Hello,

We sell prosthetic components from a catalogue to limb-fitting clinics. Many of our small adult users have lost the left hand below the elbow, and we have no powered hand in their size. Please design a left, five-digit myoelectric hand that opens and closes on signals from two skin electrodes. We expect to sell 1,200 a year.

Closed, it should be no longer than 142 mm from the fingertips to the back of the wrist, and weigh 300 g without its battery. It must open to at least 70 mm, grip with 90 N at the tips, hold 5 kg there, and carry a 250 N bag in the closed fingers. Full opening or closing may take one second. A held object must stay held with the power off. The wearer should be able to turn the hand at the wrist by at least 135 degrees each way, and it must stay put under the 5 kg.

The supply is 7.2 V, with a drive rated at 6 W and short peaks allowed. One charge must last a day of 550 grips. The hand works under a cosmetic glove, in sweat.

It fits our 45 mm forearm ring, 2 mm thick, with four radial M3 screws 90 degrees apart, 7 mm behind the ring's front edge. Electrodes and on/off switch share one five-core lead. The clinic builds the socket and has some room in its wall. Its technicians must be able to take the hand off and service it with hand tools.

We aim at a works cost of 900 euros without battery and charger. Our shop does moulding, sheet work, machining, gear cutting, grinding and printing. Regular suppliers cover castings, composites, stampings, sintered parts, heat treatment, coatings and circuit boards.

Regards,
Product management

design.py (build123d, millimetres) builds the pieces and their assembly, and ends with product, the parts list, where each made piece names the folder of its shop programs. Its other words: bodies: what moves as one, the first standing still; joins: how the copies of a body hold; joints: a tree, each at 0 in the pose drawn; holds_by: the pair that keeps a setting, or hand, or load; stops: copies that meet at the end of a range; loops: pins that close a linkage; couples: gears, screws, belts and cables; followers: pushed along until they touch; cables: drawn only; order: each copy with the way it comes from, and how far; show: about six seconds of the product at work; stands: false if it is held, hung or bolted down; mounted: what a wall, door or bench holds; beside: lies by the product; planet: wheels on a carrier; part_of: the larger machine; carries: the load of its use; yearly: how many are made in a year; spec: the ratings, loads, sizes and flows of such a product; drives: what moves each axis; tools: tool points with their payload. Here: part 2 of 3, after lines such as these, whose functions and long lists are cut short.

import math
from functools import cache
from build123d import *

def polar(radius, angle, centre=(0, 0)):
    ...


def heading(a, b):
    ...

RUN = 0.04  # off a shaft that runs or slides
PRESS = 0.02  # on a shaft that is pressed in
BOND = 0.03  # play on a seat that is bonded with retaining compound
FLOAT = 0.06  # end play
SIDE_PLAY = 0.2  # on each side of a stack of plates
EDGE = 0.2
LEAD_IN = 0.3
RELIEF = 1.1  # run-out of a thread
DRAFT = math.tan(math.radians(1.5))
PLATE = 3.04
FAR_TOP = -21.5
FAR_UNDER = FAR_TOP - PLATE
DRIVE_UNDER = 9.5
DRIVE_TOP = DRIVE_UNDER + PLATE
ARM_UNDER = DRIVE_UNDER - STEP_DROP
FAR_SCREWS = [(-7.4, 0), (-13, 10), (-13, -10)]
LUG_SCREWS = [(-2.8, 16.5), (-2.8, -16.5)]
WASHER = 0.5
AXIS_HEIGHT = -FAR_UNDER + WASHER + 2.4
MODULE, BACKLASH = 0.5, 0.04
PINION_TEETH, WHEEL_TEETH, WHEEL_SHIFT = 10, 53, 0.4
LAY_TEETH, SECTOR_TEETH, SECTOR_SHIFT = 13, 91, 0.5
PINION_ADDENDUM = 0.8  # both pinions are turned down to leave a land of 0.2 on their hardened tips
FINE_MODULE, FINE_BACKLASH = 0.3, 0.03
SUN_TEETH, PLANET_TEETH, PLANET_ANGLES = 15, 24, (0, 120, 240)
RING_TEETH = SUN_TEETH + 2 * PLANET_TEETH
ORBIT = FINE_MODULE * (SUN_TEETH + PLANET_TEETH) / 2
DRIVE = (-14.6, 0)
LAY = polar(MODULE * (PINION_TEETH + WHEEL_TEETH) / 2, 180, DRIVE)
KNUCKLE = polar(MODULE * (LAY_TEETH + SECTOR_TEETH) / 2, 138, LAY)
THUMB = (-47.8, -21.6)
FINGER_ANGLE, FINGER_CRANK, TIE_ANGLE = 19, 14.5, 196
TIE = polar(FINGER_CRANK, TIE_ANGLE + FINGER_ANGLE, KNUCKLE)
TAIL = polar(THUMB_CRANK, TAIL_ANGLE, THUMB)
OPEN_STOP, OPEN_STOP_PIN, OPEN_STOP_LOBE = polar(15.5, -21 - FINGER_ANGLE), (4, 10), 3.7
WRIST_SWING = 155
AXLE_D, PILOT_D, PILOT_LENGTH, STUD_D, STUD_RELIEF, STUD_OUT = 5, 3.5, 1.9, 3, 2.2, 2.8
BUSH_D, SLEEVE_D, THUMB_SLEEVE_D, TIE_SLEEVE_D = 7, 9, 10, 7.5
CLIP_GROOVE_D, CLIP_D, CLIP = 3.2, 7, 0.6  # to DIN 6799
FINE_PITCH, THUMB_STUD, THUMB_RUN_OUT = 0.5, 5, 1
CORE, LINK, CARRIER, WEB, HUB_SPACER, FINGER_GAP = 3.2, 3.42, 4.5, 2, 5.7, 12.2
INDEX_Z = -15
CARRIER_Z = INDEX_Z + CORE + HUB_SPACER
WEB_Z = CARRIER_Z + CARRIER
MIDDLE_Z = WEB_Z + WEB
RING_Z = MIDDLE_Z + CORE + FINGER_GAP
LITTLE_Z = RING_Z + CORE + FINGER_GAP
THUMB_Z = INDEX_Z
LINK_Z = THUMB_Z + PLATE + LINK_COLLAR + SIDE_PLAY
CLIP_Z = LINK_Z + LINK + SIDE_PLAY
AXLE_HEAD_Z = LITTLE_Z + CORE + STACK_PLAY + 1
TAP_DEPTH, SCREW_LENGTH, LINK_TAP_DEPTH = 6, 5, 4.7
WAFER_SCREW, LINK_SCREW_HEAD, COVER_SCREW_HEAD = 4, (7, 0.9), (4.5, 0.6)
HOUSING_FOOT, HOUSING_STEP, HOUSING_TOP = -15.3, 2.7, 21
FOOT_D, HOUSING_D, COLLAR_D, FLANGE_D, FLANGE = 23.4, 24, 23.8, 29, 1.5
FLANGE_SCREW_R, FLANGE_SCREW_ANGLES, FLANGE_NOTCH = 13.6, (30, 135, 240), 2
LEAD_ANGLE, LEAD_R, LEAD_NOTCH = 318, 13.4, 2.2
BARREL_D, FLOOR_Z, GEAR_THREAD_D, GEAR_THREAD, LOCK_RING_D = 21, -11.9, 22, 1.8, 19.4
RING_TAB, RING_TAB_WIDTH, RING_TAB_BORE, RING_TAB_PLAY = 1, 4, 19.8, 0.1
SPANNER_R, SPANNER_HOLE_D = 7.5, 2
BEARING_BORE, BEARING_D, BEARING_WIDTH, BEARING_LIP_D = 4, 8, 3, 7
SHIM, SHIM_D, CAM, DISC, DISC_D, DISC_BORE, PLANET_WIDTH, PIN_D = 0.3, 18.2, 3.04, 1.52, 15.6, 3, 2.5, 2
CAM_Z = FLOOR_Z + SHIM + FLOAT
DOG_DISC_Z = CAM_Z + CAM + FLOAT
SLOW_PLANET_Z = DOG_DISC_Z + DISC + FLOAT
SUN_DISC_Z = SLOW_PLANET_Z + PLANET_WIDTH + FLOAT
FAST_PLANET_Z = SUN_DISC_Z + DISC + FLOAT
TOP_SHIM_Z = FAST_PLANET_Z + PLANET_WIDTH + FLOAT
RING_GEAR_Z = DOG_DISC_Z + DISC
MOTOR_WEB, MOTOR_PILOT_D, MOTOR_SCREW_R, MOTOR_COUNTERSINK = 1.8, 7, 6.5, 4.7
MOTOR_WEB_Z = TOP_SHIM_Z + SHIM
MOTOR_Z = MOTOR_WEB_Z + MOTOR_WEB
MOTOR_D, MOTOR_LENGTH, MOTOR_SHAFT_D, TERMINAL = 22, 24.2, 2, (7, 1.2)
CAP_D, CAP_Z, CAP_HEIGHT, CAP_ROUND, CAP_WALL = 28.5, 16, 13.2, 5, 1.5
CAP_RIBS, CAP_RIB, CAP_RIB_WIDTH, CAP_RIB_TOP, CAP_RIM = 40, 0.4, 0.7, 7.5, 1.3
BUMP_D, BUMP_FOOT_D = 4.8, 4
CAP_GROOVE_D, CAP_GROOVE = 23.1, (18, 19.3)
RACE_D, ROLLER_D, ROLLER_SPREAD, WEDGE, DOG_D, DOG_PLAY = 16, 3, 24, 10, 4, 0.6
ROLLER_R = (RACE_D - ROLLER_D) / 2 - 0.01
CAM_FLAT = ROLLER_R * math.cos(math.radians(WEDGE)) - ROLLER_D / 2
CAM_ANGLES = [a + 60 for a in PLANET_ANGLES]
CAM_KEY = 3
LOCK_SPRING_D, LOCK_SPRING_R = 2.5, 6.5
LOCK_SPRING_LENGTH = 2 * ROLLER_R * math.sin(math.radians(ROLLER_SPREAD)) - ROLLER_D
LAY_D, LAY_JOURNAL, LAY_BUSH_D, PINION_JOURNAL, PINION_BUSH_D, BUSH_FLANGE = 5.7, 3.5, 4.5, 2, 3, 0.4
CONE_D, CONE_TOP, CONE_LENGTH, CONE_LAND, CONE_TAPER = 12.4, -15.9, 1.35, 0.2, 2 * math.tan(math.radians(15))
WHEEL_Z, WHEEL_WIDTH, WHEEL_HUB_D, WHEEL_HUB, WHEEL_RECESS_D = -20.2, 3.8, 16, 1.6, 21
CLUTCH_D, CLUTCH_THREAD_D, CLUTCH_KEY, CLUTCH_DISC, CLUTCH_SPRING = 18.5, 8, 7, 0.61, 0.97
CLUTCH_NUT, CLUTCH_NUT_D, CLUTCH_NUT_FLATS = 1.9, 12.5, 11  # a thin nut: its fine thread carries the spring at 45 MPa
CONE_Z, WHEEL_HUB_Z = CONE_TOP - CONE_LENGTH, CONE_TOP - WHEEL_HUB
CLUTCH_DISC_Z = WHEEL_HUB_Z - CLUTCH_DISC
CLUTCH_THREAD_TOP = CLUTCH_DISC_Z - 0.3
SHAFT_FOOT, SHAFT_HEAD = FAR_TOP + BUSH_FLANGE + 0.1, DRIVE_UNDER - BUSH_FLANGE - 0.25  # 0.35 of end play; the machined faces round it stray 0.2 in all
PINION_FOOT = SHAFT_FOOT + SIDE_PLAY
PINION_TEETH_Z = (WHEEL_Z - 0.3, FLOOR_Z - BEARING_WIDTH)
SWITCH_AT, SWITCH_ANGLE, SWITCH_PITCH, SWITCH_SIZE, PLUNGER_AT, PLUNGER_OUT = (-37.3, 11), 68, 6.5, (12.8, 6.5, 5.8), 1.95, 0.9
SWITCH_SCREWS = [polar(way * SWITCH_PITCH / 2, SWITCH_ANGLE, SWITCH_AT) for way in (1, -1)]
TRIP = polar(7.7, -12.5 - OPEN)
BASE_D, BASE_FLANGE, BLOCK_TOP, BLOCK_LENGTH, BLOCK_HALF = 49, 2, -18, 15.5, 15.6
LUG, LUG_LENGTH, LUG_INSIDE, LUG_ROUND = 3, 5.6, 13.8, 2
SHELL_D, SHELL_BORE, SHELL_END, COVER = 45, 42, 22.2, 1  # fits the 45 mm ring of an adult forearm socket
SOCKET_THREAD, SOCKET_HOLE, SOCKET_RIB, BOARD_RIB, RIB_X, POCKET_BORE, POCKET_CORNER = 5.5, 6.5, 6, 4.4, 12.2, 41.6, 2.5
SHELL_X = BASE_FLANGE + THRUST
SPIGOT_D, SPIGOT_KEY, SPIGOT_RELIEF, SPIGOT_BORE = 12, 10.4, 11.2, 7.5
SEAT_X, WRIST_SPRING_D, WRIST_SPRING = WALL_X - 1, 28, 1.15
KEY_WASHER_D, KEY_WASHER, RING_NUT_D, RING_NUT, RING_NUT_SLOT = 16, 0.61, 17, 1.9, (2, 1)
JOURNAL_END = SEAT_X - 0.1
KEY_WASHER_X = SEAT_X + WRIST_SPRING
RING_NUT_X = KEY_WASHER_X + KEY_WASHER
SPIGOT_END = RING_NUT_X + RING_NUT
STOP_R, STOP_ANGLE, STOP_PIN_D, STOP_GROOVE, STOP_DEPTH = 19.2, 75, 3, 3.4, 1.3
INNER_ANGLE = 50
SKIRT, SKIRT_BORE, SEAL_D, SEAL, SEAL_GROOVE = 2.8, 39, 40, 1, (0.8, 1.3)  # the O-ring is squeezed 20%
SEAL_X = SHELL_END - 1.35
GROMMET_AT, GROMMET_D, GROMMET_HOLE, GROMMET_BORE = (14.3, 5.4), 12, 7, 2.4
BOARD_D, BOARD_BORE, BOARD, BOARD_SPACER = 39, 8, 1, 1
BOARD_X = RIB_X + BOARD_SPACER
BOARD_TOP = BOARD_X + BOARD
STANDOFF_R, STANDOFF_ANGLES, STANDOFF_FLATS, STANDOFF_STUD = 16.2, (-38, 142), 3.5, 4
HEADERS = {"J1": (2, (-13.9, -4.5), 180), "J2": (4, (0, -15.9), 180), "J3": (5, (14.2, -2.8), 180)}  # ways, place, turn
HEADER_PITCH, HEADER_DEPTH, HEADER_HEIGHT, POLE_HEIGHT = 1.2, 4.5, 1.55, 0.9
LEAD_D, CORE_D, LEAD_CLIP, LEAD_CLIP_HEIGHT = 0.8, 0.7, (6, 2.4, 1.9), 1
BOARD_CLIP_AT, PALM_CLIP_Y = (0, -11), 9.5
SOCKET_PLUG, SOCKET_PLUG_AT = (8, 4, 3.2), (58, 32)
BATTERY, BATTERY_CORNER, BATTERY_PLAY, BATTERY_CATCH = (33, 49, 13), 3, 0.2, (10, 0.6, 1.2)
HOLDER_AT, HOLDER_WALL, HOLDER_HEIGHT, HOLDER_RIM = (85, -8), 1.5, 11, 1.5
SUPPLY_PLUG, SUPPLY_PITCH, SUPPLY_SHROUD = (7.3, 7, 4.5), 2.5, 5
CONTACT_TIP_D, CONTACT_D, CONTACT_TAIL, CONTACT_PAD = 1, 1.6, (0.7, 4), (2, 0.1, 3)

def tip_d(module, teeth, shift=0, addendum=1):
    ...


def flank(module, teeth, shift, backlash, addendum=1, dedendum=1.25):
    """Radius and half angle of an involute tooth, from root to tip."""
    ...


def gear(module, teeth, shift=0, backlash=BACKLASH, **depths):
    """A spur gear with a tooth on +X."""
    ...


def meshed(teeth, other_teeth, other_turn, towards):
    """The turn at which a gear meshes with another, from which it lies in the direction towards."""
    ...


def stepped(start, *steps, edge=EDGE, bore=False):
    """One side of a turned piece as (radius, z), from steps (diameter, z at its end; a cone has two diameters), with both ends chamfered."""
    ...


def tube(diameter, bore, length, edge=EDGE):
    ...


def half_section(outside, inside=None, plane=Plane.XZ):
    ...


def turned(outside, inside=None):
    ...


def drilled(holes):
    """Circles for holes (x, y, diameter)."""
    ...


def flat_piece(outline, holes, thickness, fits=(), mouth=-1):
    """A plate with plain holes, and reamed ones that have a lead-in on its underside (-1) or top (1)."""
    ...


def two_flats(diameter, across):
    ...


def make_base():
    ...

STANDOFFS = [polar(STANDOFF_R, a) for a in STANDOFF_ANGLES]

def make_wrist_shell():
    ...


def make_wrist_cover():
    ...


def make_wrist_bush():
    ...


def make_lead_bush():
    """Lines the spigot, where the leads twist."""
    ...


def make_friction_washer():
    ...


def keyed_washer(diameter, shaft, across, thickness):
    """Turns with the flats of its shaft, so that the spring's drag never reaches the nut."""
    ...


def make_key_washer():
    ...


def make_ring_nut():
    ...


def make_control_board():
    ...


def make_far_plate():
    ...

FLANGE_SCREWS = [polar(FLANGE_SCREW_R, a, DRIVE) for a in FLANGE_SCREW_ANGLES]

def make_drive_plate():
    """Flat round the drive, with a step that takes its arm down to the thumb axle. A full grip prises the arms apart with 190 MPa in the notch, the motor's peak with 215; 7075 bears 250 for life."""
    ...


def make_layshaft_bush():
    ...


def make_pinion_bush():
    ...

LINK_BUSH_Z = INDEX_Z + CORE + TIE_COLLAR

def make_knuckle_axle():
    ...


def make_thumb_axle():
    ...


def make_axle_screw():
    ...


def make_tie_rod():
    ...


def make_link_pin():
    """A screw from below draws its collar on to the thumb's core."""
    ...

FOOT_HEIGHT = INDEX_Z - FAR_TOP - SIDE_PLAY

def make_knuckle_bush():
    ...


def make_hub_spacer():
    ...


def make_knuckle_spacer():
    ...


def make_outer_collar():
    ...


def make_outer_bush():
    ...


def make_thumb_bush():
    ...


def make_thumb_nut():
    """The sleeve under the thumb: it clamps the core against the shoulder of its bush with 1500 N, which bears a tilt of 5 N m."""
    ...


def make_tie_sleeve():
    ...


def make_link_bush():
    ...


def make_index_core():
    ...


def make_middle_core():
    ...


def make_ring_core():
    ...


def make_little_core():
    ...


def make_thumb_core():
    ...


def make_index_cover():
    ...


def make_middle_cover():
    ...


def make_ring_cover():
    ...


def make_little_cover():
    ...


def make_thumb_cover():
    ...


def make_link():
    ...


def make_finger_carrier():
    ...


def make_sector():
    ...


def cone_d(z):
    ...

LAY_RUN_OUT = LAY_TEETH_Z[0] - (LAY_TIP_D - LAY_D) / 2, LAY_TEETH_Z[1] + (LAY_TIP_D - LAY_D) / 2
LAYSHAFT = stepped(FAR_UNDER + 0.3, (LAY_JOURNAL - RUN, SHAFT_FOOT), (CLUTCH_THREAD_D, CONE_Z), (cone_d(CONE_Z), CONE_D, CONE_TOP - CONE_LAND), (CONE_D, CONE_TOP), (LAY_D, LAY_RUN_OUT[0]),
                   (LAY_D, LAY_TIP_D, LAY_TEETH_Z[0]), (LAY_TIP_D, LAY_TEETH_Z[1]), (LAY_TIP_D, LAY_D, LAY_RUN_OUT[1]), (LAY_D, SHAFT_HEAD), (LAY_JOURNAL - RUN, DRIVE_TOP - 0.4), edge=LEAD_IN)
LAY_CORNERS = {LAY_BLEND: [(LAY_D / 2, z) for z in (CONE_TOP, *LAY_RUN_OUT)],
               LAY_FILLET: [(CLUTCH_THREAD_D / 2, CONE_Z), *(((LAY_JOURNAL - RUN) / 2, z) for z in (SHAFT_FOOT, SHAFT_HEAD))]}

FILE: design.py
def gaps(module, teeth, shift=0, backlash=BACKLASH, addendum=1):
    """What the hob takes out of a blank."""
    with BuildSketch() as sketch:
        Circle(tip_d(module, teeth, shift) / 2 + module)
        add(gear(module, teeth, shift, backlash, addendum=addendum + 0.05), mode=Mode.SUBTRACT)
    return sketch.sketch


def make_layshaft():
    with BuildPart() as part:
        with BuildSketch(Plane.XZ) as section:
            add(half_section(LAYSHAFT, plane=Plane.XY))
            for radius, corners in LAY_CORNERS.items():
                fillet([section.vertices().sort_by_distance(corner)[0] for corner in corners], radius)
        revolve(axis=Axis.Z)
        extrude(Pos(0, 0, LAY_RUN_OUT[0] - 1) * gaps(MODULE, LAY_TEETH, SECTOR_SHIFT, addendum=PINION_ADDENDUM), LAY_RUN_OUT[1] - LAY_RUN_OUT[0] + 2, dir=(0, 0, 1), mode=Mode.SUBTRACT)
        with Locations([(0, way * (CLUTCH_KEY - RUN + 2) / 2, CONE_Z) for way in (1, -1)]):  # flats for the clutch disc
            Box(CLUTCH_THREAD_D, 2, 5, align=(Align.CENTER, Align.CENTER, Align.MAX), mode=Mode.SUBTRACT)
    return part.part


WHEEL = (stepped(0, (tip_d(MODULE, WHEEL_TEETH, -WHEEL_SHIFT), WHEEL_WIDTH), (WHEEL_HUB_D, CONE_TOP - WHEEL_Z), edge=0),
         stepped(0, (WHEEL_RECESS_D, WHEEL_HUB_Z - WHEEL_Z), (cone_d(WHEEL_HUB_Z), cone_d(CONE_TOP), CONE_TOP - WHEEL_Z), edge=0))


def spur(section, module, teeth, shift, backlash, z0, z1, addendum=1):
    with BuildPart() as part:
        revolve(half_section(*section), Axis.Z)
        extrude(Pos(0, 0, z0) * gaps(module, teeth, shift, backlash, addendum), z1 - z0, dir=(0, 0, 1), mode=Mode.SUBTRACT)
    return part.part


def make_clutch_wheel():
    return spur(WHEEL, MODULE, WHEEL_TEETH, -WHEEL_SHIFT, BACKLASH, 0, WHEEL_WIDTH)


def make_clutch_disc():
    return keyed_washer(CLUTCH_D, CLUTCH_THREAD_D, CLUTCH_KEY - RUN, CLUTCH_DISC)


def make_clutch_nut():
    return flat_piece(two_flats(CLUTCH_NUT_D, CLUTCH_NUT_FLATS), [(0, 0, CLUTCH_THREAD_D)], CLUTCH_NUT)


# Drive unit

# The motor is screwed to the housing's web through the open foot. Backlock and planets are built in the open on the bearing flange,
# which then screws into the foot and clamps the ring gear, keyed to it by two tabs. The planets take the motor's pinion 0.7 before the thread starts, so a tooth
# that lands on a tooth is felt. Nothing is bonded in the housing: unscrewed, the flange frees gears, lock and motor for service.
GEAR_THREAD_END, GEAR_THREAD_CORE = HOUSING_FOOT + GEAR_THREAD + FINE_PITCH, GEAR_THREAD_D - 1.08 * FINE_PITCH
HOUSING = (stepped(HOUSING_FOOT, (FOOT_D, HOUSING_STEP), (FOOT_D, HOUSING_D - RUN, HOUSING_STEP + 1), (HOUSING_D - RUN, DRIVE_TOP), (FLANGE_D, DRIVE_TOP + FLANGE), (COLLAR_D, CAP_GROOVE[0]),
                   (CAP_GROOVE_D, CAP_GROOVE[1]), (COLLAR_D, HOUSING_TOP)),
           stepped(HOUSING_FOOT, (GEAR_THREAD_D, GEAR_THREAD_END), (GEAR_THREAD_CORE, GEAR_THREAD_END + RELIEF), (GEAR_THREAD_CORE, BARREL_D, GEAR_THREAD_END + RELIEF + LEAD_IN), (BARREL_D, MOTOR_WEB_Z),
                   (MOTOR_PILOT_D, MOTOR_Z), (MOTOR_D + 0.2, HOUSING_TOP), bore=True))
FLANGE_NOTCHES = [(FLANGE_SCREW_R - FLANGE_NOTCH / 2, a, FLANGE_NOTCH) for a in FLANGE_SCREW_ANGLES] + [(COLLAR_D / 2 + 0.2, LEAD_ANGLE, BUMP_FOOT_D)]  # floor, angle, width
MOTOR_SCREWS = [polar(MOTOR_SCREW_R, a) for a in PLANET_ANGLES]
WEB_SCREWS = [polar(MOTOR_SCREW_R, LEAD_ANGLE - a) for a in PLANET_ANGLES]


def make_drive_housing():
    with BuildPart() as part:
        revolve(half_section(*HOUSING), Axis.Z)
        with BuildSketch(Plane.XY.offset(DRIVE_TOP)):  # notches for the screws, and for the cap's foot with the motor's leads
            for floor, angle, width in FLANGE_NOTCHES:
                with Locations(polar(floor + 3, angle)):
                    RectangleRounded(6, width, 0.99, rotation=angle)
        extrude(amount=FLANGE, mode=Mode.SUBTRACT)
        with Locations([Plane(origin=(x, y, MOTOR_WEB_Z), z_dir=(0, 0, -1)) for x, y in WEB_SCREWS]):
            CounterSinkHole(2.2 / 2, MOTOR_COUNTERSINK / 2, MOTOR_WEB, 90)
    return part.part


BEARING_FLANGE = (stepped(HOUSING_FOOT, (GEAR_THREAD_D, HOUSING_FOOT + GEAR_THREAD), (BARREL_D - RUN, RING_GEAR_Z)),
                  stepped(HOUSING_FOOT, (BEARING_LIP_D, FLOOR_Z - BEARING_WIDTH), (BEARING_D - 0.01, FLOOR_Z - LEAD_IN), (BEARING_D - 0.01, BEARING_D + 2 * LEAD_IN, FLOOR_Z),
                          (LOCK_RING_D, RING_GEAR_Z), edge=0.1, bore=True))
SPANNER_HOLES = [(way * SPANNER_R, 0) for way in (1, -1)]


def make_bearing_flange():
    with BuildPart() as part:
        revolve(half_section(*BEARING_FLANGE), Axis.Z)
        with Locations([Plane(origin=(x, y, HOUSING_FOOT), z_dir=(0, 0, -1)) for x, y in SPANNER_HOLES]):
            Hole(SPANNER_HOLE_D / 2, SPANNER_HOLE_D)
        with Locations((0, 0, RING_GEAR_Z)):  # notches for the ring gear's tabs
            Box(2 * BARREL_D, RING_TAB_WIDTH + RING_TAB_PLAY, 2 * (RING_TAB + RING_TAB_PLAY), mode=Mode.SUBTRACT)
    return part.part


def make_cap():
    """A ribbed cup whose bead snaps into the housing's groove. The bump on +X takes the motor's leads down, and its foot keys the cap in a notch of the flange."""
    radius, inside, bead, foot = CAP_D / 2, COLLAR_D / 2 - 0.04, CAP_GROOVE_D / 2, CAP_Z - DRIVE_TOP - 0.1
    low, high, seat = (z - CAP_Z for z in (*CAP_GROOVE, HOUSING_TOP))
    top, wall = CAP_HEIGHT - CAP_WALL, radius - CAP_RIB
    with BuildPart() as part:
        with BuildSketch(Plane.XZ) as cup:
            Polygon((0, 0), (radius, 0), (radius - DRAFT * CAP_RIM, CAP_RIM), (wall, CAP_RIM), (wall - DRAFT * CAP_HEIGHT / 2, CAP_HEIGHT), (0, CAP_HEIGHT), align=None)
            fillet(cup.vertices().group_by(Axis.Y)[-1].sort_by(Axis.X)[-1], CAP_ROUND)
        revolve(axis=Axis.Z)
        with BuildPart(mode=Mode.PRIVATE) as rib:
            with BuildSketch(Plane.XY.offset(CAP_RIM)):
                with Locations((wall - 0.5, 0)):
                    Rectangle(2 * (CAP_RIB + 0.45), CAP_RIB_WIDTH)
            extrude(amount=CAP_RIB_TOP - CAP_RIM, taper=0.6)
        with PolarLocations(0, CAP_RIBS - 3, 720 / CAP_RIBS, 360 - 1080 / CAP_RIBS):
            add(rib.part)
        with BuildPart() as bump:
            with BuildSketch():
                with Locations((LEAD_R - 2, 0)):
                    SlotCenterToCenter(4, BUMP_D)
            extrude(amount=CAP_HEIGHT - 0.4, taper=0.6)
            fillet(bump.edges().group_by(Axis.Z)[-1], 0.45 * BUMP_D)
        with Locations((LEAD_R, 0)):
            Cone(BUMP_FOOT_D / 2 - 0.06, BUMP_FOOT_D / 2, foot, align=(Align.CENTER, Align.CENTER, Align.MAX))
        with BuildPart(mode=Mode.SUBTRACT) as channel:
            with BuildSketch(Plane.XY.offset(-foot)):
                with Locations((LEAD_R - 2, 0)):
                    SlotCenterToCenter(4, LEAD_NOTCH + 0.2)
            extrude(amount=foot + top, taper=0.6)
            fillet(channel.edges().group_by(Axis.Z)[-1], 0.8)
        with BuildSketch(Plane.XZ) as room:
            Polygon((0, -foot), (inside + 0.6, -foot), (inside + 0.5, 0), (inside, low), (bead, low + 0.7), (bead, high - 0.3), (inside, high), (inside - 0.01, seat), (inside - 0.5, seat),
                    (inside - 0.65, top), (0, top), align=None)
            fillet(room.vertices().group_by(Axis.Y)[-1].sort_by(Axis.X)[-1], 2)
        revolve(axis=Axis.Z, mode=Mode.SUBTRACT)
    return part.part


PINION_TOP, PINION_SEAT = DOG_DISC_Z + DISC - 0.1, BEARING_BORE + 0.005  # seat k5
PINION_COLLAR_D, PINION_COLLAR = 4.9, 0.3  # the teeth are turned down to bear on the inner ring alone
PINION_TIP_D = tip_d(MODULE, PINION_TEETH, WHEEL_SHIFT, PINION_ADDENDUM)
DRIVE_PINION = stepped(FAR_UNDER + 0.1, (PINION_JOURNAL - RUN, PINION_FOOT), (BEARING_BORE, PINION_TEETH_Z[0]), (PINION_TIP_D - 2 * LEAD_IN, PINION_TIP_D, PINION_TEETH_Z[0] + LEAD_IN),
                       (PINION_TIP_D, PINION_TEETH_Z[1] - PINION_COLLAR), (PINION_COLLAR_D, PINION_TEETH_Z[1]), (PINION_SEAT, DOG_DISC_Z - FLOAT), (DISC_BORE - 0.06, PINION_TOP))


def make_drive_pinion():
    with BuildPart() as part:
        add(spur((DRIVE_PINION,), MODULE, PINION_TEETH, WHEEL_SHIFT, BACKLASH, *PINION_TEETH_Z, PINION_ADDENDUM))
        with Locations([(0, way * (CAM_KEY + 2) / 2, CAM_Z) for way in (1, -1)]):  # flats for the lock cam
            Box(BEARING_BORE, 2, 5, align=(Align.CENTER, Align.CENTER, Align.MIN), mode=Mode.SUBTRACT)
    return part.part


CAM_NORMALS = [a + way * (ROLLER_SPREAD - WEDGE) for a in CAM_ANGLES for way in (-1, 1)]


def cam_outline(stock=0):
    with BuildSketch() as sketch:
        Circle(RACE_D / 2)
        for angle in CAM_NORMALS:
            with Locations(polar(CAM_FLAT + stock + 5, angle)):
                Rectangle(10, 20, rotation=angle, mode=Mode.SUBTRACT)
        with Locations([polar(ORBIT, a) for a in PLANET_ANGLES]):
            Circle(DOG_D / 2 + DOG_PLAY, mode=Mode.SUBTRACT)
    return sketch.sketch


def make_lock_cam():
    with BuildPart() as part:
        extrude(cam_outline(), CAM, dir=(0, 0, 1))
        extrude(two_flats(BEARING_BORE + RUN, CAM_KEY + RUN), CAM, dir=(0, 0, 1), mode=Mode.SUBTRACT)
    return part.part


LOCK_RING = tube(LOCK_RING_D - BOND, RACE_D, RING_GEAR_Z - FLOOR_Z - SHIM - 0.1, LEAD_IN)
DOG_PIN = stepped(FLOAT - CAM, (DOG_D, 0), (PIN_D, DISC + PLANET_WIDTH))
RING_WIDTH = MOTOR_WEB_Z - RING_GEAR_Z
RING_TOOTH = dict(module=FINE_MODULE, teeth=RING_TEETH, shift=0, backlash=-FINE_BACKLASH, addendum=1.25, dedendum=0.85)
RING_BLANK = stepped(-RING_TAB, (BARREL_D - RUN, RING_WIDTH)), stepped(-RING_TAB, (RING_TAB_BORE, 0), (2 * flank(**RING_TOOTH)[0][0], RING_WIDTH), edge=0)
PLANET = stepped(0, (tip_d(FINE_MODULE, PLANET_TEETH), PLANET_WIDTH), edge=0.15), stepped(0, (PIN_D + 0.03, PLANET_WIDTH), edge=0.1, bore=True)
SUN_D = tip_d(FINE_MODULE, SUN_TEETH)
SUN = stepped(-PLANET_WIDTH, (SUN_D, 0), (DISC_BORE + PRESS, DISC), edge=0.1)
MOTOR_PINION = stepped(0, (SUN_D, PLANET_WIDTH + 0.6), edge=LEAD_IN), stepped(0, (MOTOR_SHAFT_D + BOND, PLANET_WIDTH + 0.6), edge=0.1, bore=True)
DISC_FITS = [(0, 0, DISC_BORE), *((*polar(ORBIT, a), PIN_D - PRESS) for a in PLANET_ANGLES)]


def make_lock_ring():
    return turned(*LOCK_RING)


def make_dog_pin():
    return turned(DOG_PIN)


def make_ring_gear():
    with BuildPart() as part:
        revolve(half_section(RING_BLANK[0]), Axis.Z)
        extrude(gear(**RING_TOOTH), RING_WIDTH, dir=(0, 0, 1), mode=Mode.SUBTRACT)
        with BuildSketch():  # all but the two tabs
            Circle(BARREL_D)
            Rectangle(2 * BARREL_D, RING_TAB_WIDTH, mode=Mode.SUBTRACT)
            Circle(RING_TAB_BORE / 2)
        extrude(amount=-RING_TAB, mode=Mode.SUBTRACT)
    return part.part


def make_planet():
    return spur(PLANET, FINE_MODULE, PLANET_TEETH, 0, FINE_BACKLASH, 0, PLANET_WIDTH)


def make_sun():
    return spur((SUN,), FINE_MODULE, SUN_TEETH, 0, FINE_BACKLASH, -PLANET_WIDTH, 0)


def make_motor_pinion():
    return spur(MOTOR_PINION, FINE_MODULE, SUN_TEETH, 0, FINE_BACKLASH, 0, MOTOR_PINION[0][-1][1])


def make_carrier_disc():
    return flat_piece(drilled([(0, 0, DISC_D)]), DISC_FITS, DISC)


def make_gear_shim():
    return flat_piece(drilled([(0, 0, SHIM_D)]), [(0, 0, BEARING_LIP_D)], SHIM)


# Bought parts

def shank(d, length):
    return [(0.38 * d, -length), (d / 2, 0.12 * d - length), (d / 2, 0)]


@cache
def make_pan_screw(d, length):
    head, height = {1.6: (3.2, 1.3), 2.5: (5, 2.1), 3: (5.6, 2.4)}[d]
    with BuildPart() as part:
        with BuildSketch(Plane.XZ):
            with BuildLine():
                Polyline((0, height), (0, -length), *shank(d, length), (head / 2, 0), (head / 2, 0.45 * height))
                TangentArc((head / 2, 0.45 * height), (head / 2 - 0.55 * height, height), tangent=(0, 1))
                Line((head / 2 - 0.55 * height, height), (0, height))
            make_face()
        revolve(axis=Axis.Z)
        for plane in (Plane.XZ, Plane.YZ):
            with BuildSketch(plane):
                Polygon((-0.3 * head, height), (-0.1 * head, 0.3 * height), (0.1 * head, 0.3 * height), (0.3 * head, height), align=None)
            extrude(amount=0.065 * head, both=True, mode=Mode.SUBTRACT)
    return part.part


def socket_screw(outline, across, depth):
    with BuildPart() as part:
        revolve(half_section(outline), Axis.Z)
        with BuildSketch():
            RegularPolygon(across / 2, 6, major_radius=False)
        extrude(amount=-depth, mode=Mode.SUBTRACT)
    return part.part


def make_motor_screw():
    return socket_screw([*shank(2, 4)[:2], (1, -1.24), (2.24, 0)], 1.3, 0.8)


@cache
def make_wafer_screw(d, head, height):
    """With the top of its head on z = 0."""
    return socket_screw([*((r, z - height) for r, z in shank(d, WAFER_SCREW)), (head / 2, -height), (head / 2, -EDGE), (head / 2 - EDGE, 0)], d / 2, d / 2)


def make_standoff():
    length = SHELL_END - BOARD_TOP
    with BuildPart() as part:
        with BuildSketch():
            RegularPolygon(STANDOFF_FLATS / 2, 6, major_radius=False, rotation=30)
        extrude(amount=length)
        revolve(half_section(shank(2, STANDOFF_STUD)), Axis.Z)
        with Locations((0, 0, length)):
            Hole(2 / 2, SCREW_LENGTH)
    return part.part


@cache
def make_nut(d, across, height):
    with BuildPart() as part:
        with BuildSketch():
            RegularPolygon(across / 2, 6, major_radius=False)
        extrude(amount=height)
        revolve(half_section([(across / 2, 0), (0.6 * across, 0.07 * across), (0.6 * across, height - 0.07 * across), (across / 2, height)], [(d / 2, 0), (d / 2, height)]), Axis.Z, mode=Mode.INTERSECT)
    return part.part


def make_dome_nut():
    with BuildPart() as part:
        add(make_nut(3, 5.5, 2.4))
        with Locations((0, 0, 2.4)):
            Cylinder(2.6, 3.6, align=(Align.CENTER, Align.CENTER, Align.MIN))
        fillet(part.edges().sort_by(Axis.Z)[-1], 2.4)
        Cylinder(1.5, 3.6, align=(Align.CENTER, Align.CENTER, Align.MIN), mode=Mode.SUBTRACT)
    return part.part


@cache
def make_ring(bore, diameter, height):
    return turned(*tube(diameter, bore, height, 0))


@cache
def make_dowel(d, length):
    return turned(stepped(0, (d, length)))


def make_e_clip():
    with BuildPart() as part:
        with BuildSketch():
            Circle(CLIP_D / 2)
            Circle(CLIP_GROOVE_D / 2, mode=Mode.SUBTRACT)
            Polygon((0, -1.35), (1.3, -1.35), (3.5, -1.7), (3.5, 1.7), (1.3, 1.35), (0, 1.35), align=None, mode=Mode.SUBTRACT)
        extrude(amount=CLIP)
    return part.part


def make_cover_seal():
    with BuildPart() as part:
        Torus((SEAL_D + SEAL) / 2, SEAL / 2)
    return part.part


def make_disc_spring(diameter, bore, thickness, height):
    """As fitted, with its bore on z = 0 and its rim up."""
    return turned([(diameter / 2, height - thickness), (diameter / 2, height)], [(bore / 2, 0), (bore / 2, thickness)])


def make_motor():
    with BuildPart() as part:
        revolve(half_section(stepped(-1, (MOTOR_PILOT_D - RUN, 0), (MOTOR_D, MOTOR_LENGTH))), Axis.Z)
        with Locations([(TERMINAL[0], way * TERMINAL[1], MOTOR_LENGTH) for way in (1, -1)]):
            Box(1.6, 0.8, 1.3, align=(Align.CENTER, Align.CENTER, Align.MIN))
        with Locations(Rot(180, 0, 0)):
            Hole((MOTOR_SHAFT_D + RUN) / 2, MOTOR_LENGTH - 2)
            with Locations(MOTOR_SCREWS):
                Hole(2 / 2, 3.2)
    return part.part


def make_motor_shaft():
    return turned(stepped(FAST_PLANET_Z - MOTOR_Z + 0.1, (MOTOR_SHAFT_D, MOTOR_LENGTH - 2.1)))


SWITCH_BACK = 1.5


def make_limit_switch():
    length, depth, height = SWITCH_SIZE
    with BuildPart() as part:
        with BuildSketch():
            with Locations((0, depth / 2 - SWITCH_BACK)):
                Rectangle(length, depth)
            with GridLocations(SWITCH_PITCH, 0, 2, 1):
                Circle(1, mode=Mode.SUBTRACT)
        extrude(amount=height)
        with Locations([(x, -SWITCH_BACK, height / 2) for x in (-5.08, 0, 5.08)]):
            Box(0.5, 2, 1.6, align=(Align.CENTER, Align.MAX, Align.CENTER))
        with Locations((PLUNGER_AT, depth - SWITCH_BACK, height / 2)):
            Box(1.7, 2.4, 3, align=(Align.CENTER, Align.MAX, Align.CENTER), mode=Mode.SUBTRACT)
    return part.part


def make_switch_plunger():
    with BuildPart() as part:
        with BuildSketch():
            with Locations((0, PLUNGER_OUT - 1.25)):
                SlotOverall(2.5, 1.6, rotation=90)
        extrude(amount=1.45, both=True)
    return part.part


BAY = [size + 2 * BATTERY_PLAY for size in BATTERY[:2]]
CATCH_Z, CONTACT_Z = HOLDER_HEIGHT - 2, HOLDER_WALL + SUPPLY_PLUG[2] / 2
SUPPLY_Y = BAY[1] / 2 + HOLDER_WALL
CONTACTS = [Pos(way * SUPPLY_PITCH / 2, SUPPLY_Y, CONTACT_Z) * Rot(-90, 0, 0) for way in (1, -1)]


def make_battery():
    """A cased pack, as it lies in its holder, with a groove for the catch at each end and two contact pads towards +Y."""
    with BuildPart() as part:
        with BuildSketch(Plane.XY.offset(HOLDER_WALL)):
            RectangleRounded(*BATTERY[:2], BATTERY_CORNER)
        extrude(amount=BATTERY[2])
        fillet(part.edges().filter_by(Plane.XY), 1)
        with Locations((0, 0, CATCH_Z)), GridLocations(0, BATTERY[1], 1, 2):
            Box(BATTERY_CATCH[0] + 2 * BATTERY_PLAY, 2 * BATTERY_CATCH[1], BATTERY_CATCH[2], mode=Mode.SUBTRACT)
        with Locations((0, BATTERY[1] / 2, CONTACT_Z)), GridLocations(SUPPLY_PITCH, 0, 2, 1):
            Box(*CONTACT_PAD, align=(Align.CENTER, Align.MIN, Align.CENTER))
    return part.part


def supply_plug_body(tight=0):
    """With its key on top; it enters towards -Y."""
    width, length, height = SUPPLY_PLUG
    with BuildPart(mode=Mode.PRIVATE) as part:
        with Locations((0, SUPPLY_Y, CONTACT_Z)):
            Box(width + tight, length, height, align=(Align.CENTER, Align.MIN, Align.CENTER))
            with Locations((0, 0, height / 2)):
                Box(1, length, 1, align=(Align.CENTER, Align.MIN, Align.CENTER))
    return part.part


def make_battery_holder():
    outside = [size + 2 * HOLDER_WALL for size in BAY]
    with BuildPart() as part:
        with BuildSketch():
            RectangleRounded(*outside, BATTERY_CORNER + HOLDER_WALL)
        extrude(amount=HOLDER_HEIGHT)
        with BuildSketch(Plane.XY.offset(HOLDER_HEIGHT)):
            RectangleRounded(*(size + 2 * HOLDER_RIM for size in outside), BATTERY_CORNER + HOLDER_WALL + HOLDER_RIM)
        extrude(amount=-HOLDER_WALL)
        with BuildSketch(Plane.XY.offset(HOLDER_WALL)):
            RectangleRounded(*BAY, BATTERY_CORNER)
        extrude(amount=HOLDER_HEIGHT, mode=Mode.SUBTRACT)
        with Locations((0, 0, CATCH_Z)), GridLocations(0, BAY[1], 1, 2):
            Cylinder(BATTERY_CATCH[1], BATTERY_CATCH[0], rotation=(0, 90, 0))
        with Locations((0, SUPPLY_Y, 0)):
            Box(SUPPLY_PLUG[0] + 2, SUPPLY_SHROUD, 2 * CONTACT_Z, align=(Align.CENTER, Align.MIN, Align.MIN))
        add(supply_plug_body(), mode=Mode.SUBTRACT)
        with Locations(CONTACTS):
            Hole((CONTACT_D - PRESS) / 2, HOLDER_WALL)
    return part.part


def make_battery_contact():
    """A sprung pin through the holder's wall, as the pack presses it in by 0.6; its tail is a pin of the socket."""
    return turned(stepped(CONTACT_PAD[1] - BATTERY_PLAY - HOLDER_WALL, (CONTACT_TIP_D, 0.3 - HOLDER_WALL), (CONTACT_D, 0), CONTACT_TAIL))


def make_supply_plug():
    with BuildPart() as part:
        add(supply_plug_body(2 * PRESS))
        with Locations([place * Rot(180, 0, 0) for place in CONTACTS]):
            Hole(CONTACT_TAIL[0] / 2, CONTACT_TAIL[1] + 0.5)
    return part.part


def make_grommet():
    hole, rim = GROMMET_HOLE / 2, GROMMET_D / 2
    with BuildPart() as part:
        with BuildSketch(Plane.XZ):
            with BuildLine():
                Polyline((GROMMET_BORE / 2, COVER + 2.3), (GROMMET_BORE / 2, -1), (hole, -1), (hole + 0.5, 0), (hole, 0), (hole, COVER), (rim, COVER))
                ThreePointArc((rim, COVER), (rim - 1.1, COVER + 1.6), (2.6, COVER + 2.3))
                Line((2.6, COVER + 2.3), (GROMMET_BORE / 2, COVER + 2.3))
            make_face()
        revolve(axis=Axis.Z)
    return part.part


def make_lead_clip():
    """The leads go in from +X and lie along Y."""
    with BuildPart() as part:
        Box(*LEAD_CLIP, align=(Align.CENTER, Align.CENTER, Align.MIN))
        with Locations((0.6, 0, LEAD_CLIP_HEIGHT)):
            Box(LEAD_CLIP[0], LEAD_CLIP[1], LEAD_D, mode=Mode.SUBTRACT)
    return part.part


def make_socket_plug():
    width, length, height = SOCKET_PLUG
    with BuildPart() as part:
        Box(width, length, height - 0.5, align=(Align.CENTER, Align.MIN, Align.MIN))
        with GridLocations(width - 1, 0, 2, 1):  # keys
            Box(1, length, height, align=(Align.CENTER, Align.MIN, Align.MIN))
    return part.part


def plug_outline(ways, tight=0):
    """A low wire-to-board plug with its key on one side; the wires leave towards -Y."""
    width = HEADER_PITCH * ways + 0.4 + tight
    with BuildSketch() as sketch:
        with Locations((0, -0.4)):
            Rectangle(width, HEADER_DEPTH - 0.8)
        with Locations((width / 2, 0.4)):
            Rectangle(0.7, 1)
    return sketch.sketch


def make_header(ways):
    with BuildPart() as part:
        Box(HEADER_PITCH * ways + 1.8, HEADER_DEPTH, HEADER_HEIGHT - 0.15, align=(Align.CENTER, Align.CENTER, Align.MIN))
        extrude(Pos(0, 0, 0.3) * plug_outline(ways), HEADER_HEIGHT, dir=(0, 0, 1), mode=Mode.SUBTRACT)
    return part.part


def make_plug(ways):
    with BuildPart() as part:
        extrude(Pos(0, 0, 0.3) * plug_outline(ways, 2 * PRESS), HEADER_HEIGHT - 0.3, dir=(0, 0, 1))
    return part.part


# Places

hand = Pos(0, 0, AXIS_HEIGHT)
wrist = hand * Location(Plane.YZ)
inner = wrist * Rot(0, 0, INNER_ANGLE)
flip = Rot(180, 0, 0)


def on(axis, z=0, turn=0):
    return hand * Pos(*axis, z) * Rot(0, 0, turn)


def header_place(name):
    ways, at, turn = HEADERS[name]
    return inner * Pos(*at, BOARD_TOP) * Rot(0, 0, turn)


def palm_clip(side):
    return hand * Location(Plane(origin=(0, side * PALM_CLIP_Y, 0), x_dir=(0, side, 0), z_dir=(-1, 0, 0)))


LAY_TURN = meshed(LAY_TEETH, SECTOR_TEETH, 0, heading(KNUCKLE, LAY))
PINION_TURN = meshed(PINION_TEETH, WHEEL_TEETH, 0, 0)
PLANET_PLACES = [(polar(ORBIT, a + PINION_TURN, DRIVE), a + PINION_TURN) for a in PLANET_ANGLES]
SUN_TURN = meshed(SUN_TEETH, PLANET_TEETH, PINION_TURN, PINION_TURN + 180)
switch = on(SWITCH_AT, DRIVE_UNDER - SWITCH_SIZE[2], SWITCH_ANGLE)
board_clip = inner * Pos(*BOARD_CLIP_AT, BOARD_TOP)
socket_plug = Pos(*SOCKET_PLUG_AT)
holder = Pos(*HOLDER_AT)

if __name__ == "__main__":
    planet, disc, shim = make_planet(), make_carrier_disc(), make_gear_shim()
    tie_sleeve, layshaft_bush, dog_pin = make_tie_sleeve(), make_layshaft_bush(), make_dog_pin()
    standoff, lead_clip, motor_screw, contact = make_standoff(), make_lead_clip(), make_motor_screw(), make_battery_contact()
    assembly = Compound(children=[
        wrist * make_wrist_shell(),  # Wrist shell-1
        wrist * make_wrist_bush(),  # Wrist bush-1
        inner * make_wrist_cover(),  # Wrist cover-1
        inner * Pos(0, 0, SEAL_X) * make_cover_seal(),  # Cover seal-1
        *[inner * Pos(x, y, SHELL_END + COVER + COVER_SCREW_HEAD[1]) * make_wafer_screw(2, *COVER_SCREW_HEAD) for x, y in STANDOFFS],  # Cover screw
        inner * Pos(*GROMMET_AT, SHELL_END) * make_grommet(),  # Grommet-1
        inner * Pos(0, 0, BOARD_X) * make_control_board(),  # Control board-1
        *[inner * Pos(x, y, RIB_X) * make_ring(2.2, 4, BOARD_SPACER) for x, y in STANDOFFS],  # Board spacer
        *[inner * Pos(x, y, BOARD_TOP) * standoff for x, y in STANDOFFS],  # Standoff
        header_place("J1") * make_header(2),  # Battery header-1
        header_place("J1") * make_plug(2),  # Battery plug-1

        header_place("J2") * make_header(4),  # Drive header-1
        header_place("J2") * make_plug(4),  # Drive plug-1
        header_place("J3") * make_header(5),  # Electrode header-1
        header_place("J3") * make_plug(5),  # Electrode plug-1
        socket_plug * make_socket_plug(),  # Socket plug-1
        holder * make_battery_holder(),  # Battery holder-1
        *[holder * place * contact for place in CONTACTS],  # Battery contact
        holder * make_battery(),  # Battery-1
        holder * make_supply_plug(),  # Supply plug-1
        *[place * lead_clip for place in (board_clip, palm_clip(-1), palm_clip(1))],  # Lead clip
        hand * make_base(),  # Base-1
        wrist * make_lead_bush(),  # Lead bush-1
        wrist * Pos(*polar(STOP_R, STOP_ANGLE), SHELL_X + STOP_DEPTH - 4.2) * make_dowel(STOP_PIN_D, 4),  # Stop pin-1
        wrist * Pos(0, 0, BASE_FLANGE) * make_friction_washer(),  # Friction washer-1
        wrist * Pos(0, 0, KEY_WASHER_X) * flip * make_disc_spring(WRIST_SPRING_D, 14.2, 0.8, WRIST_SPRING),  # Wrist spring-1
        wrist * Pos(0, 0, KEY_WASHER_X) * make_key_washer(),  # Key washer-1
        wrist * Pos(0, 0, RING_NUT_X) * make_ring_nut(),  # Ring nut-1
        on((0, 0), FAR_UNDER) * make_far_plate(),  # Far plate-1
        *[on(at, FAR_UNDER) * flip * make_ring(3.2, 7, WASHER) for at in FAR_SCREWS],  # Plate washer
        *[on(at, FAR_UNDER - WASHER, 30) * flip * make_pan_screw(3, 8) for at in FAR_SCREWS],  # Plate screw
        on((0, 0), DRIVE_UNDER) * make_drive_plate(),  # Drive plate-1
        *[on(at, DRIVE_TOP + LUG, 20) * make_pan_screw(2.5, 8) for at in LUG_SCREWS],  # Lug screw
        *[on(at, DRIVE_UNDER, 30) * flip * make_nut(2.5, 5, 2) for at in LUG_SCREWS],  # Lug nut
        on(LAY, FAR_TOP) * flip * layshaft_bush,  # Layshaft bush-1
        on(LAY, DRIVE_UNDER) * layshaft_bush,  # Layshaft bush-2
        on(DRIVE, FAR_TOP) * flip * make_pinion_bush(),  # Pinion bush-1
        on(KNUCKLE) * make_knuckle_axle(),  # Knuckle axle-1
        on(THUMB) * make_thumb_axle(),  # Thumb axle-1
        on(KNUCKLE, AXLE_HEAD_Z, 45) * make_axle_screw(),  # Axle screw-1
        *[on(at, FAR_UNDER, 20) * flip * make_nut(3, 5.5, 2.4) for at in (KNUCKLE, THUMB)],  # Axle nut
        on(THUMB, ARM_UNDER + PLATE, 5) * make_nut(3, 5.5, 2.4),  # Axle nut-3
        on(KNUCKLE, MIDDLE_Z + CORE + SIDE_PLAY) * make_knuckle_spacer(),  # Knuckle spacer-1
        on(KNUCKLE, DRIVE_TOP) * make_outer_collar(),  # Outer collar-1
        on(KNUCKLE, AXLE_HEAD_Z - 1) * make_ring(5.3, 10, 1),  # Axle washer-1
        on(THUMB, ARM_UNDER - 1) * make_ring(5.3, 10, 1),  # Thumb washer-1
        switch * make_limit_switch(),  # Limit switch-1
        switch * Pos(PLUNGER_AT, SWITCH_SIZE[1] - SWITCH_BACK, SWITCH_SIZE[2] / 2) * make_switch_plunger(),  # Switch plunger-1
        *[on(at, DRIVE_TOP, 45) * make_pan_screw(1.6, 10) for at in SWITCH_SCREWS],  # Switch screw
        *[on(at, DRIVE_UNDER - SWITCH_SIZE[2]) * flip * make_nut(1.6, 3.2, 1.3) for at in SWITCH_SCREWS],  # Switch nut
        on(DRIVE) * make_drive_housing(),  # Drive housing-1
        *[on(at, DRIVE_TOP + FLANGE) * make_pan_screw(1.6, 4) for at in FLANGE_SCREWS],  # Drive screw
        on(DRIVE, CAP_Z, LEAD_ANGLE) * make_cap(),  # Cap-1
        on(DRIVE, 0, PINION_TURN) * make_bearing_flange(),  # Bearing flange-1
        on(DRIVE, FLOOR_Z - BEARING_WIDTH) * make_ring(5.6, BEARING_D, BEARING_WIDTH),  # Bearing outer ring-1
        on(DRIVE, FLOOR_Z - BEARING_WIDTH) * make_ring(BEARING_BORE, 5.5, BEARING_WIDTH),  # Bearing inner ring-1
        *[on(DRIVE, z) * shim for z in (FLOOR_Z, TOP_SHIM_Z)],  # Gear shim
        on(DRIVE, FLOOR_Z + SHIM) * make_lock_ring(),  # Lock ring-1
        on(DRIVE, RING_GEAR_Z, PINION_TURN) * make_ring_gear(),  # Ring gear-1
        on(DRIVE, 0, PINION_TURN) * make_drive_pinion(),  # Drive pinion-1
        on(DRIVE, CAM_Z, PINION_TURN) * make_lock_cam(),  # Lock cam-1
        *[on(polar(ROLLER_R, PINION_TURN + a + way * ROLLER_SPREAD, DRIVE), CAM_Z) * make_dowel(ROLLER_D, ROLLER_D) for a in CAM_ANGLES for way in (-1, 1)],  # Lock roller
        *[on(DRIVE, CAM_Z + ROLLER_D / 2, PINION_TURN + a) * Pos(LOCK_SPRING_R, LOCK_SPRING_LENGTH / 2) * Rot(90, 0, 0) * make_ring(LOCK_SPRING_D - 0.4, LOCK_SPRING_D, LOCK_SPRING_LENGTH) for a in CAM_ANGLES],  # Lock spring
        *[on(DRIVE, z, PINION_TURN) * disc for z in (DOG_DISC_Z, SUN_DISC_Z)],  # Carrier disc
        *[on(at, DOG_DISC_Z) * dog_pin for at, turn in PLANET_PLACES],  # Dog pin
        *[on(at, SUN_DISC_Z) * make_dowel(PIN_D, 4) for at, turn in PLANET_PLACES],  # Planet pin
        *[on(at, z, turn) * planet for z in (SLOW_PLANET_Z, FAST_PLANET_Z) for at, turn in PLANET_PLACES],  # Planet
        on(DRIVE, SUN_DISC_Z, SUN_TURN) * make_sun(),  # Sun-1
        on(DRIVE, FAST_PLANET_Z, SUN_TURN) * make_motor_pinion(),  # Motor pinion-1
        *[on(DRIVE, MOTOR_WEB_Z + 0.11) * Pos(x, y) * flip * motor_screw for x, y in WEB_SCREWS],  # Motor screw
        on(DRIVE, MOTOR_Z, LEAD_ANGLE) * make_motor(),  # Motor-1
        on(DRIVE, MOTOR_Z) * make_motor_shaft(),  # Motor shaft-1
        on(LAY, 0, LAY_TURN) * make_layshaft(),  # Layshaft-1
        on(LAY, WHEEL_Z) * make_clutch_wheel(),  # Clutch wheel-1
        on(LAY, CLUTCH_DISC_Z, LAY_TURN) * make_clutch_disc(),  # Clutch disc-1
        on(LAY, CLUTCH_DISC_Z - CLUTCH_SPRING) * make_disc_spring(18, 8.2, 0.8, CLUTCH_SPRING),  # Clutch spring-1
        on(LAY, CLUTCH_DISC_Z - CLUTCH_SPRING - CLUTCH_NUT) * make_clutch_nut(),  # Clutch nut-1
        on(KNUCKLE, MIDDLE_Z) * make_sector(),  # Sector-1
        on(KNUCKLE, WEB_Z) * Pos(*TRIP) * make_dowel(PIN_D, 10),  # Trip pin-1
        on(KNUCKLE, CARRIER_Z, FINGER_ANGLE) * make_finger_carrier(),  # Finger carrier-1
        on(KNUCKLE, WEB_Z - 0.1, FINGER_ANGLE) * Pos(*OPEN_STOP) * flip * make_dowel(*OPEN_STOP_PIN),  # Opening stop-1
        on(KNUCKLE, INDEX_Z + CORE) * make_hub_spacer(),  # Hub spacer-1
        on(KNUCKLE, INDEX_Z) * make_knuckle_bush(),  # Knuckle bush-1
        on(KNUCKLE, RING_Z) * make_outer_bush(),  # Outer bush-1
        on(KNUCKLE, INDEX_Z, FINGER_ANGLE) * make_index_core(),  # Index core-1
        on(KNUCKLE, MIDDLE_Z, FINGER_ANGLE) * make_middle_core(),  # Middle core-1
        on(KNUCKLE, RING_Z, FINGER_ANGLE) * make_ring_core(),  # Ring core-1
        on(KNUCKLE, LITTLE_Z, FINGER_ANGLE) * make_little_core(),  # Little core-1
        on(KNUCKLE, INDEX_Z + CORE / 2, FINGER_ANGLE) * make_index_cover(),  # Index cover-1
        on(KNUCKLE, MIDDLE_Z + CORE / 2, FINGER_ANGLE) * make_middle_cover(),  # Middle cover-1
        on(KNUCKLE, RING_Z + CORE / 2, FINGER_ANGLE) * make_ring_cover(),  # Ring cover-1
        on(KNUCKLE, LITTLE_Z + CORE / 2, FINGER_ANGLE) * make_little_cover(),  # Little cover-1
        on(TIE) * make_tie_rod(),  # Tie rod-1
        on(TIE, INDEX_Z) * flip * make_dome_nut(),  # Dome nut-1
        on(TIE, LITTLE_Z + CORE) * make_ring(2.7, 6, WASHER),  # Tie washer-1
        on(TIE, LITTLE_Z + CORE + WASHER, 25) * make_pan_screw(2.5, 6),  # Tie screw-1
        *[on(TIE, z + CORE) * tie_sleeve for z in (MIDDLE_Z, RING_Z)],  # Tie sleeve
        on(TIE, LINK_BUSH_Z) * make_link_bush(),  # Link bush-1
        on(TIE, LINK_Z, heading(TIE, TAIL)) * make_link(),  # Link-1
        on(THUMB, THUMB_Z) * make_thumb_core(),  # Thumb core-1
        on(THUMB, THUMB_Z + PLATE / 2) * make_thumb_cover(),  # Thumb cover-1
        on(THUMB, THUMB_Z) * make_thumb_bush(),  # Thumb bush-1
        on(THUMB, THUMB_Z) * make_thumb_nut(),  # Thumb nut-1
        on(TAIL) * make_link_pin(),  # Link pin-1
        on(TAIL, THUMB_Z - LINK_SCREW_HEAD[1]) * flip * make_wafer_screw(STUD_D, *LINK_SCREW_HEAD),  # Link screw-1
        on(TAIL, CLIP_Z + 0.05, 90) * make_e_clip(),  # Link clip-1
    ])

UP, DOWN, REAR, FRONT = [0, 0, 1], [0, 0, -1], [1, 0, 0], [-1, 0, 0]
BLACK, GLOSS, BRASS, BRONZE, STEEL, DARK = "#1b1c1e anodised aluminium", "#141416 plastic", "brass", "bronze", "steel", "blackened steel"
ALLOY, GEAR_STEEL = "aluminium 7075-T6", "alloy steel 42CrMo4"
MADE = [
    (ALLOY, BLACK, ["Base", "Wrist shell", "Wrist cover", "Far plate", "Drive housing", "Bearing flange", "Hub spacer", "Finger carrier", "Index core", "Middle core", "Ring core", "Little core",
                    "Thumb core", "Drive plate", "Tie sleeve"]),
    (ALLOY, "#8b8c90 anodised aluminium", ["Link"]),
    ("TPU", GLOSS, ["Index cover", "Middle cover", "Ring cover", "Little cover", "Thumb cover", "Cap"]),
    ("acetal (POM)", "black plastic", ["Lead bush", "Friction washer"]),
    ("acetal (POM)", "white plastic", ["Knuckle spacer"]),
    ("brass C360", BRASS, ["Outer collar", "Outer bush", "Thumb bush", "Thumb nut"]),
    ("phosphor bronze", BRONZE, ["Wrist bush", "Knuckle bush", "Link bush", "Layshaft bush", "Pinion bush", "Planet"]),
    (GEAR_STEEL, "nickel", ["Knuckle axle", "Thumb axle", "Axle screw", "Tie rod", "Link pin"]),
    ("case-hardening steel 16MnCr5", DARK, ["Sector", "Layshaft", "Clutch wheel", "Drive pinion"]),
    (GEAR_STEEL, DARK, ["Clutch nut", "Ring nut"]),
    (GEAR_STEEL, STEEL, ["Ring gear", "Sun", "Motor pinion", "Dog pin"]),
    ("bearing steel 100Cr6", STEEL, ["Lock ring"]),
    ("tool steel O1", STEEL, ["Lock cam"]),
    ("steel C45", STEEL, ["Carrier disc"]),
    ("spring steel", STEEL, ["Gear shim", "Clutch disc", "Key washer"]),
    ("FR4", "green plastic", ["Control board"]),
]
MOTOR, BEARING, SWITCH = "coreless DC motor 2224, 7.2 V 6 W, 9800 rpm, 25 mN m at stall", "ball bearing MR84ZZ 4x8x3", "subminiature limit switch D2F, 30 V 1 A"
HOLDER = "flush holder for the battery pack, with catches, two spring contacts and a keyed 2-way socket, 3 A"


def thread(male, d, pitch, start, end, at=(0, 0)):
    return {"male": male, "d": d, "pitch": pitch, "from": [*at, start], "to": [*at, end]}


def point(at, z):
    return [*at, z + AXIS_HEIGHT]


def copies(name, count, first=1):
    return [f"{name}-{k}" for k in range(first, first + count)]


def put(names, way=None, travel=None, **more):
    return {"put": [names] if isinstance(names, str) else names, **({"from": way, "travel": travel} if way else {}), **more}


def hinge(name, on_body, moves, at, **more):
    return {"name": name, "type": "hinge", "on": on_body, "moves": moves, "at": point(at, 0), "axis": UP, **more}


pieces = {name: {"folder": name.lower().replace(" ", "_"), "material": material, "finish": finish} for material, finish, names in MADE for name in names}
THREADS = {
    "Knuckle axle": thread(False, STUD_D, 0.5, AXLE_HEAD_Z, AXLE_HEAD_Z - TAP_DEPTH),
    "Axle screw": thread(True, STUD_D, 0.5, -SCREW_LENGTH, 0),
    "Layshaft": thread(True, CLUTCH_THREAD_D, FINE_PITCH, SHAFT_FOOT, CLUTCH_THREAD_TOP),
    "Clutch nut": thread(False, CLUTCH_THREAD_D, FINE_PITCH, 0, CLUTCH_NUT),
    "Thumb bush": thread(True, BUSH_D, FINE_PITCH, -THUMB_STUD, -THUMB_RUN_OUT / 2),
    "Thumb nut": thread(False, BUSH_D, FINE_PITCH, -FOOT_HEIGHT, -THUMB_RUN_OUT),
    "Drive housing": thread(False, GEAR_THREAD_D, FINE_PITCH, HOUSING_FOOT, GEAR_THREAD_END),
    "Bearing flange": thread(True, GEAR_THREAD_D, FINE_PITCH, HOUSING_FOOT, HOUSING_FOOT + GEAR_THREAD),
    "Base": {**thread(True, SPIGOT_D, FINE_PITCH, 0, 0), "from": [SPIGOT_END, 0, 0], "to": [JOURNAL_END + RELIEF, 0, 0]},
    "Ring nut": thread(False, SPIGOT_D, FINE_PITCH, 0, RING_NUT),
}
for name, cut in THREADS.items():
    pieces[name]["threads"] = [cut]
pieces |= {
    "Motor": {"bought": MOTOR, "finish": STEEL, "material": "steel", "grams": 45, "threads": [thread(False, 2, 0.4, 0, 3.2, at) for at in MOTOR_SCREWS]},
    "Motor shaft": {"bought": MOTOR, "finish": STEEL, "material": "steel", "grams": 0.7},
    "Bearing outer ring": {"bought": BEARING, "finish": STEEL, "material": "steel", "grams": 0.4},
    "Bearing inner ring": {"bought": BEARING, "finish": STEEL, "material": "steel", "grams": 0.2},
    "Limit switch": {"bought": SWITCH, "finish": "grey plastic", "material": "PBT-GF30", "grams": 0.5},
    "Switch plunger": {"bought": SWITCH, "finish": "white plastic", "material": "acetal (POM)", "grams": 0.02},
    "Battery": {"bought": "cased lithium battery pack 2S 7.4 V 880 mAh 5 C, swappable, with protection circuit, balancer and thermistor", "finish": "black plastic", "material": "ABS", "grams": 42},
    "Battery holder": {"bought": HOLDER, "finish": "black plastic", "material": "ABS", "grams": 7},
    "Battery contact": {"bought": HOLDER, "finish": BRASS, "material": "brass C360", "grams": 0.04},
    "Supply plug": {"bought": "wire-to-board plug, 2 ways at 2.5 mm, keyed, 3 A", "finish": "white plastic", "material": "PA6", "grams": 0.15},
    "Grommet": {"bought": "rubber cable grommet for a 7 mm hole, moulded on to its lead as a strain relief", "finish": "grey rubber", "material": "rubber", "grams": 0.25},
    "Cover seal": {"bought": "ORING 40x1"},
    "Socket plug": {"bought": "PicoBlade wire-to-wire plug, 5 ways, keyed, 1 A", "finish": "white plastic", "material": "PA6", "grams": 0.1},
    "Lead clip": {"bought": "self-adhesive flat cable clip 6 x 2.4", "finish": "black plastic", "material": "PA6", "grams": 0.03},
    "Standoff": {"bought": "aluminium hexagon standoff M2 x 8, male and female", "finish": "aluminium", "material": "aluminium 6061-T6", "grams": 0.22,
                 "threads": [thread(True, 2, 0.4, 0, -STANDOFF_STUD), thread(False, 2, 0.4, SHELL_END - BOARD_TOP, SHELL_END - BOARD_TOP - SCREW_LENGTH)]},
    "Link screw": {"bought": "wafer-head socket screw M3x4, head 7 x 0.9", "finish": STEEL, "material": "steel", "threads": [thread(True, STUD_D, 0.5, -LINK_SCREW_HEAD[1], -LINK_SCREW_HEAD[1] - WAFER_SCREW)]},
    "Lock roller": {"bought": "hardened bearing roller 3x3", "finish": STEEL, "material": "bearing steel 100Cr6"},
    "Lock spring": {"bought": "compression spring 0.2 x 2.5, free length 3.2", "finish": STEEL, "material": "spring steel", "grams": 0.01},
    "Clutch spring": {"bought": "disc spring 18 x 8.2 x 0.8, 1.3 high when free", "finish": DARK, "material": "spring steel"},
    "Wrist spring": {"bought": "disc spring DIN 2093 C 28, 28 x 14.2 x 0.8, 1.8 high when free", "finish": DARK, "material": "spring steel"},
    "Board spacer": {"bought": "nylon spacer 2.2 x 4 x 1", "finish": "white plastic", "material": "PA6"},
    "Link clip": {"bought": "DIN6799 3.2"},
    # All threads are set with a medium thread locker, which a spanner undoes.
    "Cover screw": {"bought": "wafer-head socket screw M2x4, head 4.5 x 0.6", "finish": STEEL, "material": "steel", "threads": [thread(True, 2, 0.4, -COVER_SCREW_HEAD[1], -COVER_SCREW_HEAD[1] - WAFER_SCREW)]},
    "Plate screw": {"bought": "ISO7045 M3x8", "finish": DARK},
    "Plate washer": {"bought": "ISO7089 M3", "finish": DARK},
    "Lug screw": {"bought": "ISO7045 M2.5x8", "finish": DARK},
    "Lug nut": {"bought": "ISO4032 M2.5", "finish": DARK},
    "Axle nut": {"bought": "ISO4032 M3", "finish": DARK},
    "Axle washer": {"bought": "NYLON M5"},
    "Thumb washer": {"bought": "NYLON M5"},
    "Switch screw": {"bought": "ISO7045 M1.6x10", "finish": DARK},
    "Switch nut": {"bought": "ISO4032 M1.6"},
    "Drive screw": {"bought": "ISO7045 M1.6x4", "finish": DARK},
    "Motor screw": {"bought": "ISO10642 M2x4"},
    "Dome nut": {"bought": "DIN1587 M3"},
    "Tie screw": {"bought": "ISO7045 M2.5x6"},
    "Tie washer": {"bought": "ISO7089 M2.5"},
    "Stop pin": {"bought": "ISO2338 3x4"},
    "Planet pin": {"bought": "ISO2338 2x4"},
    "Trip pin": {"bought": "ISO2338 2x10"},
    "Opening stop": {"bought": "hardened dowel pin ISO 8734, 4 x 10", "finish": STEEL, "material": "bearing steel 100Cr6"},
}
PLUGS = {"J1": "Battery", "J2": "Drive", "J3": "Electrode"}
for reference, name in PLUGS.items():
    ways = HEADERS[reference][0]
    pieces[f"{name} header"] = {"bought": f"Pico-EZmate header, {ways} ways, 3 A", "finish": "black plastic", "material": "PA6", "grams": 0.05}
    pieces[f"{name} plug"] = {"bought": f"Pico-EZmate plug, {ways} ways, 3 A", "finish": "white plastic", "material": "PA6", "grams": 0.05}

FINGER_PAIRS = [("Index cover-1", "Index core-1"), ("Middle cover-1", "Middle core-1"), ("Ring cover-1", "Ring core-1"), ("Little cover-1", "Little core-1")]
PLANETS = range(1, 7)
CARRIER_OF = {k: "output" if k < 4 else "carrier" for k in PLANETS}
WRIST_STOPS = [{"joint": "wrist", "at": way * WRIST_SWING, "between": ["Stop pin-1", "Wrist shell-1"]} for way in (1, -1)]
PINCH, GRIP = (-112, -39), 90


def way_point(body, place, at, way):
    return [body, list((place * Pos(*at)).position), list(Vector(way).normalized().transform(Plane(place).reverse_transform, is_direction=True))]


def pole_place(reference, pole):
    return header_place(reference) * Pos(HEADER_PITCH * (pole - (HEADERS[reference][0] + 1) / 2), -HEADER_DEPTH / 2, POLE_HEIGHT)


def plug_end(reference, pole):
    """Where a lead enters its pole of a plug."""
    return way_point("wrist", pole_place(reference, pole), (0, 0, 0), (0, 1, 0))


def inside(*points):
    return [way_point("wrist", inner, at, way) for at, way in points]


def round_about(centre, radius, angle, z, way):
    return (*polar(radius, angle, centre), z), (*polar(1, angle + way * 90), 0)
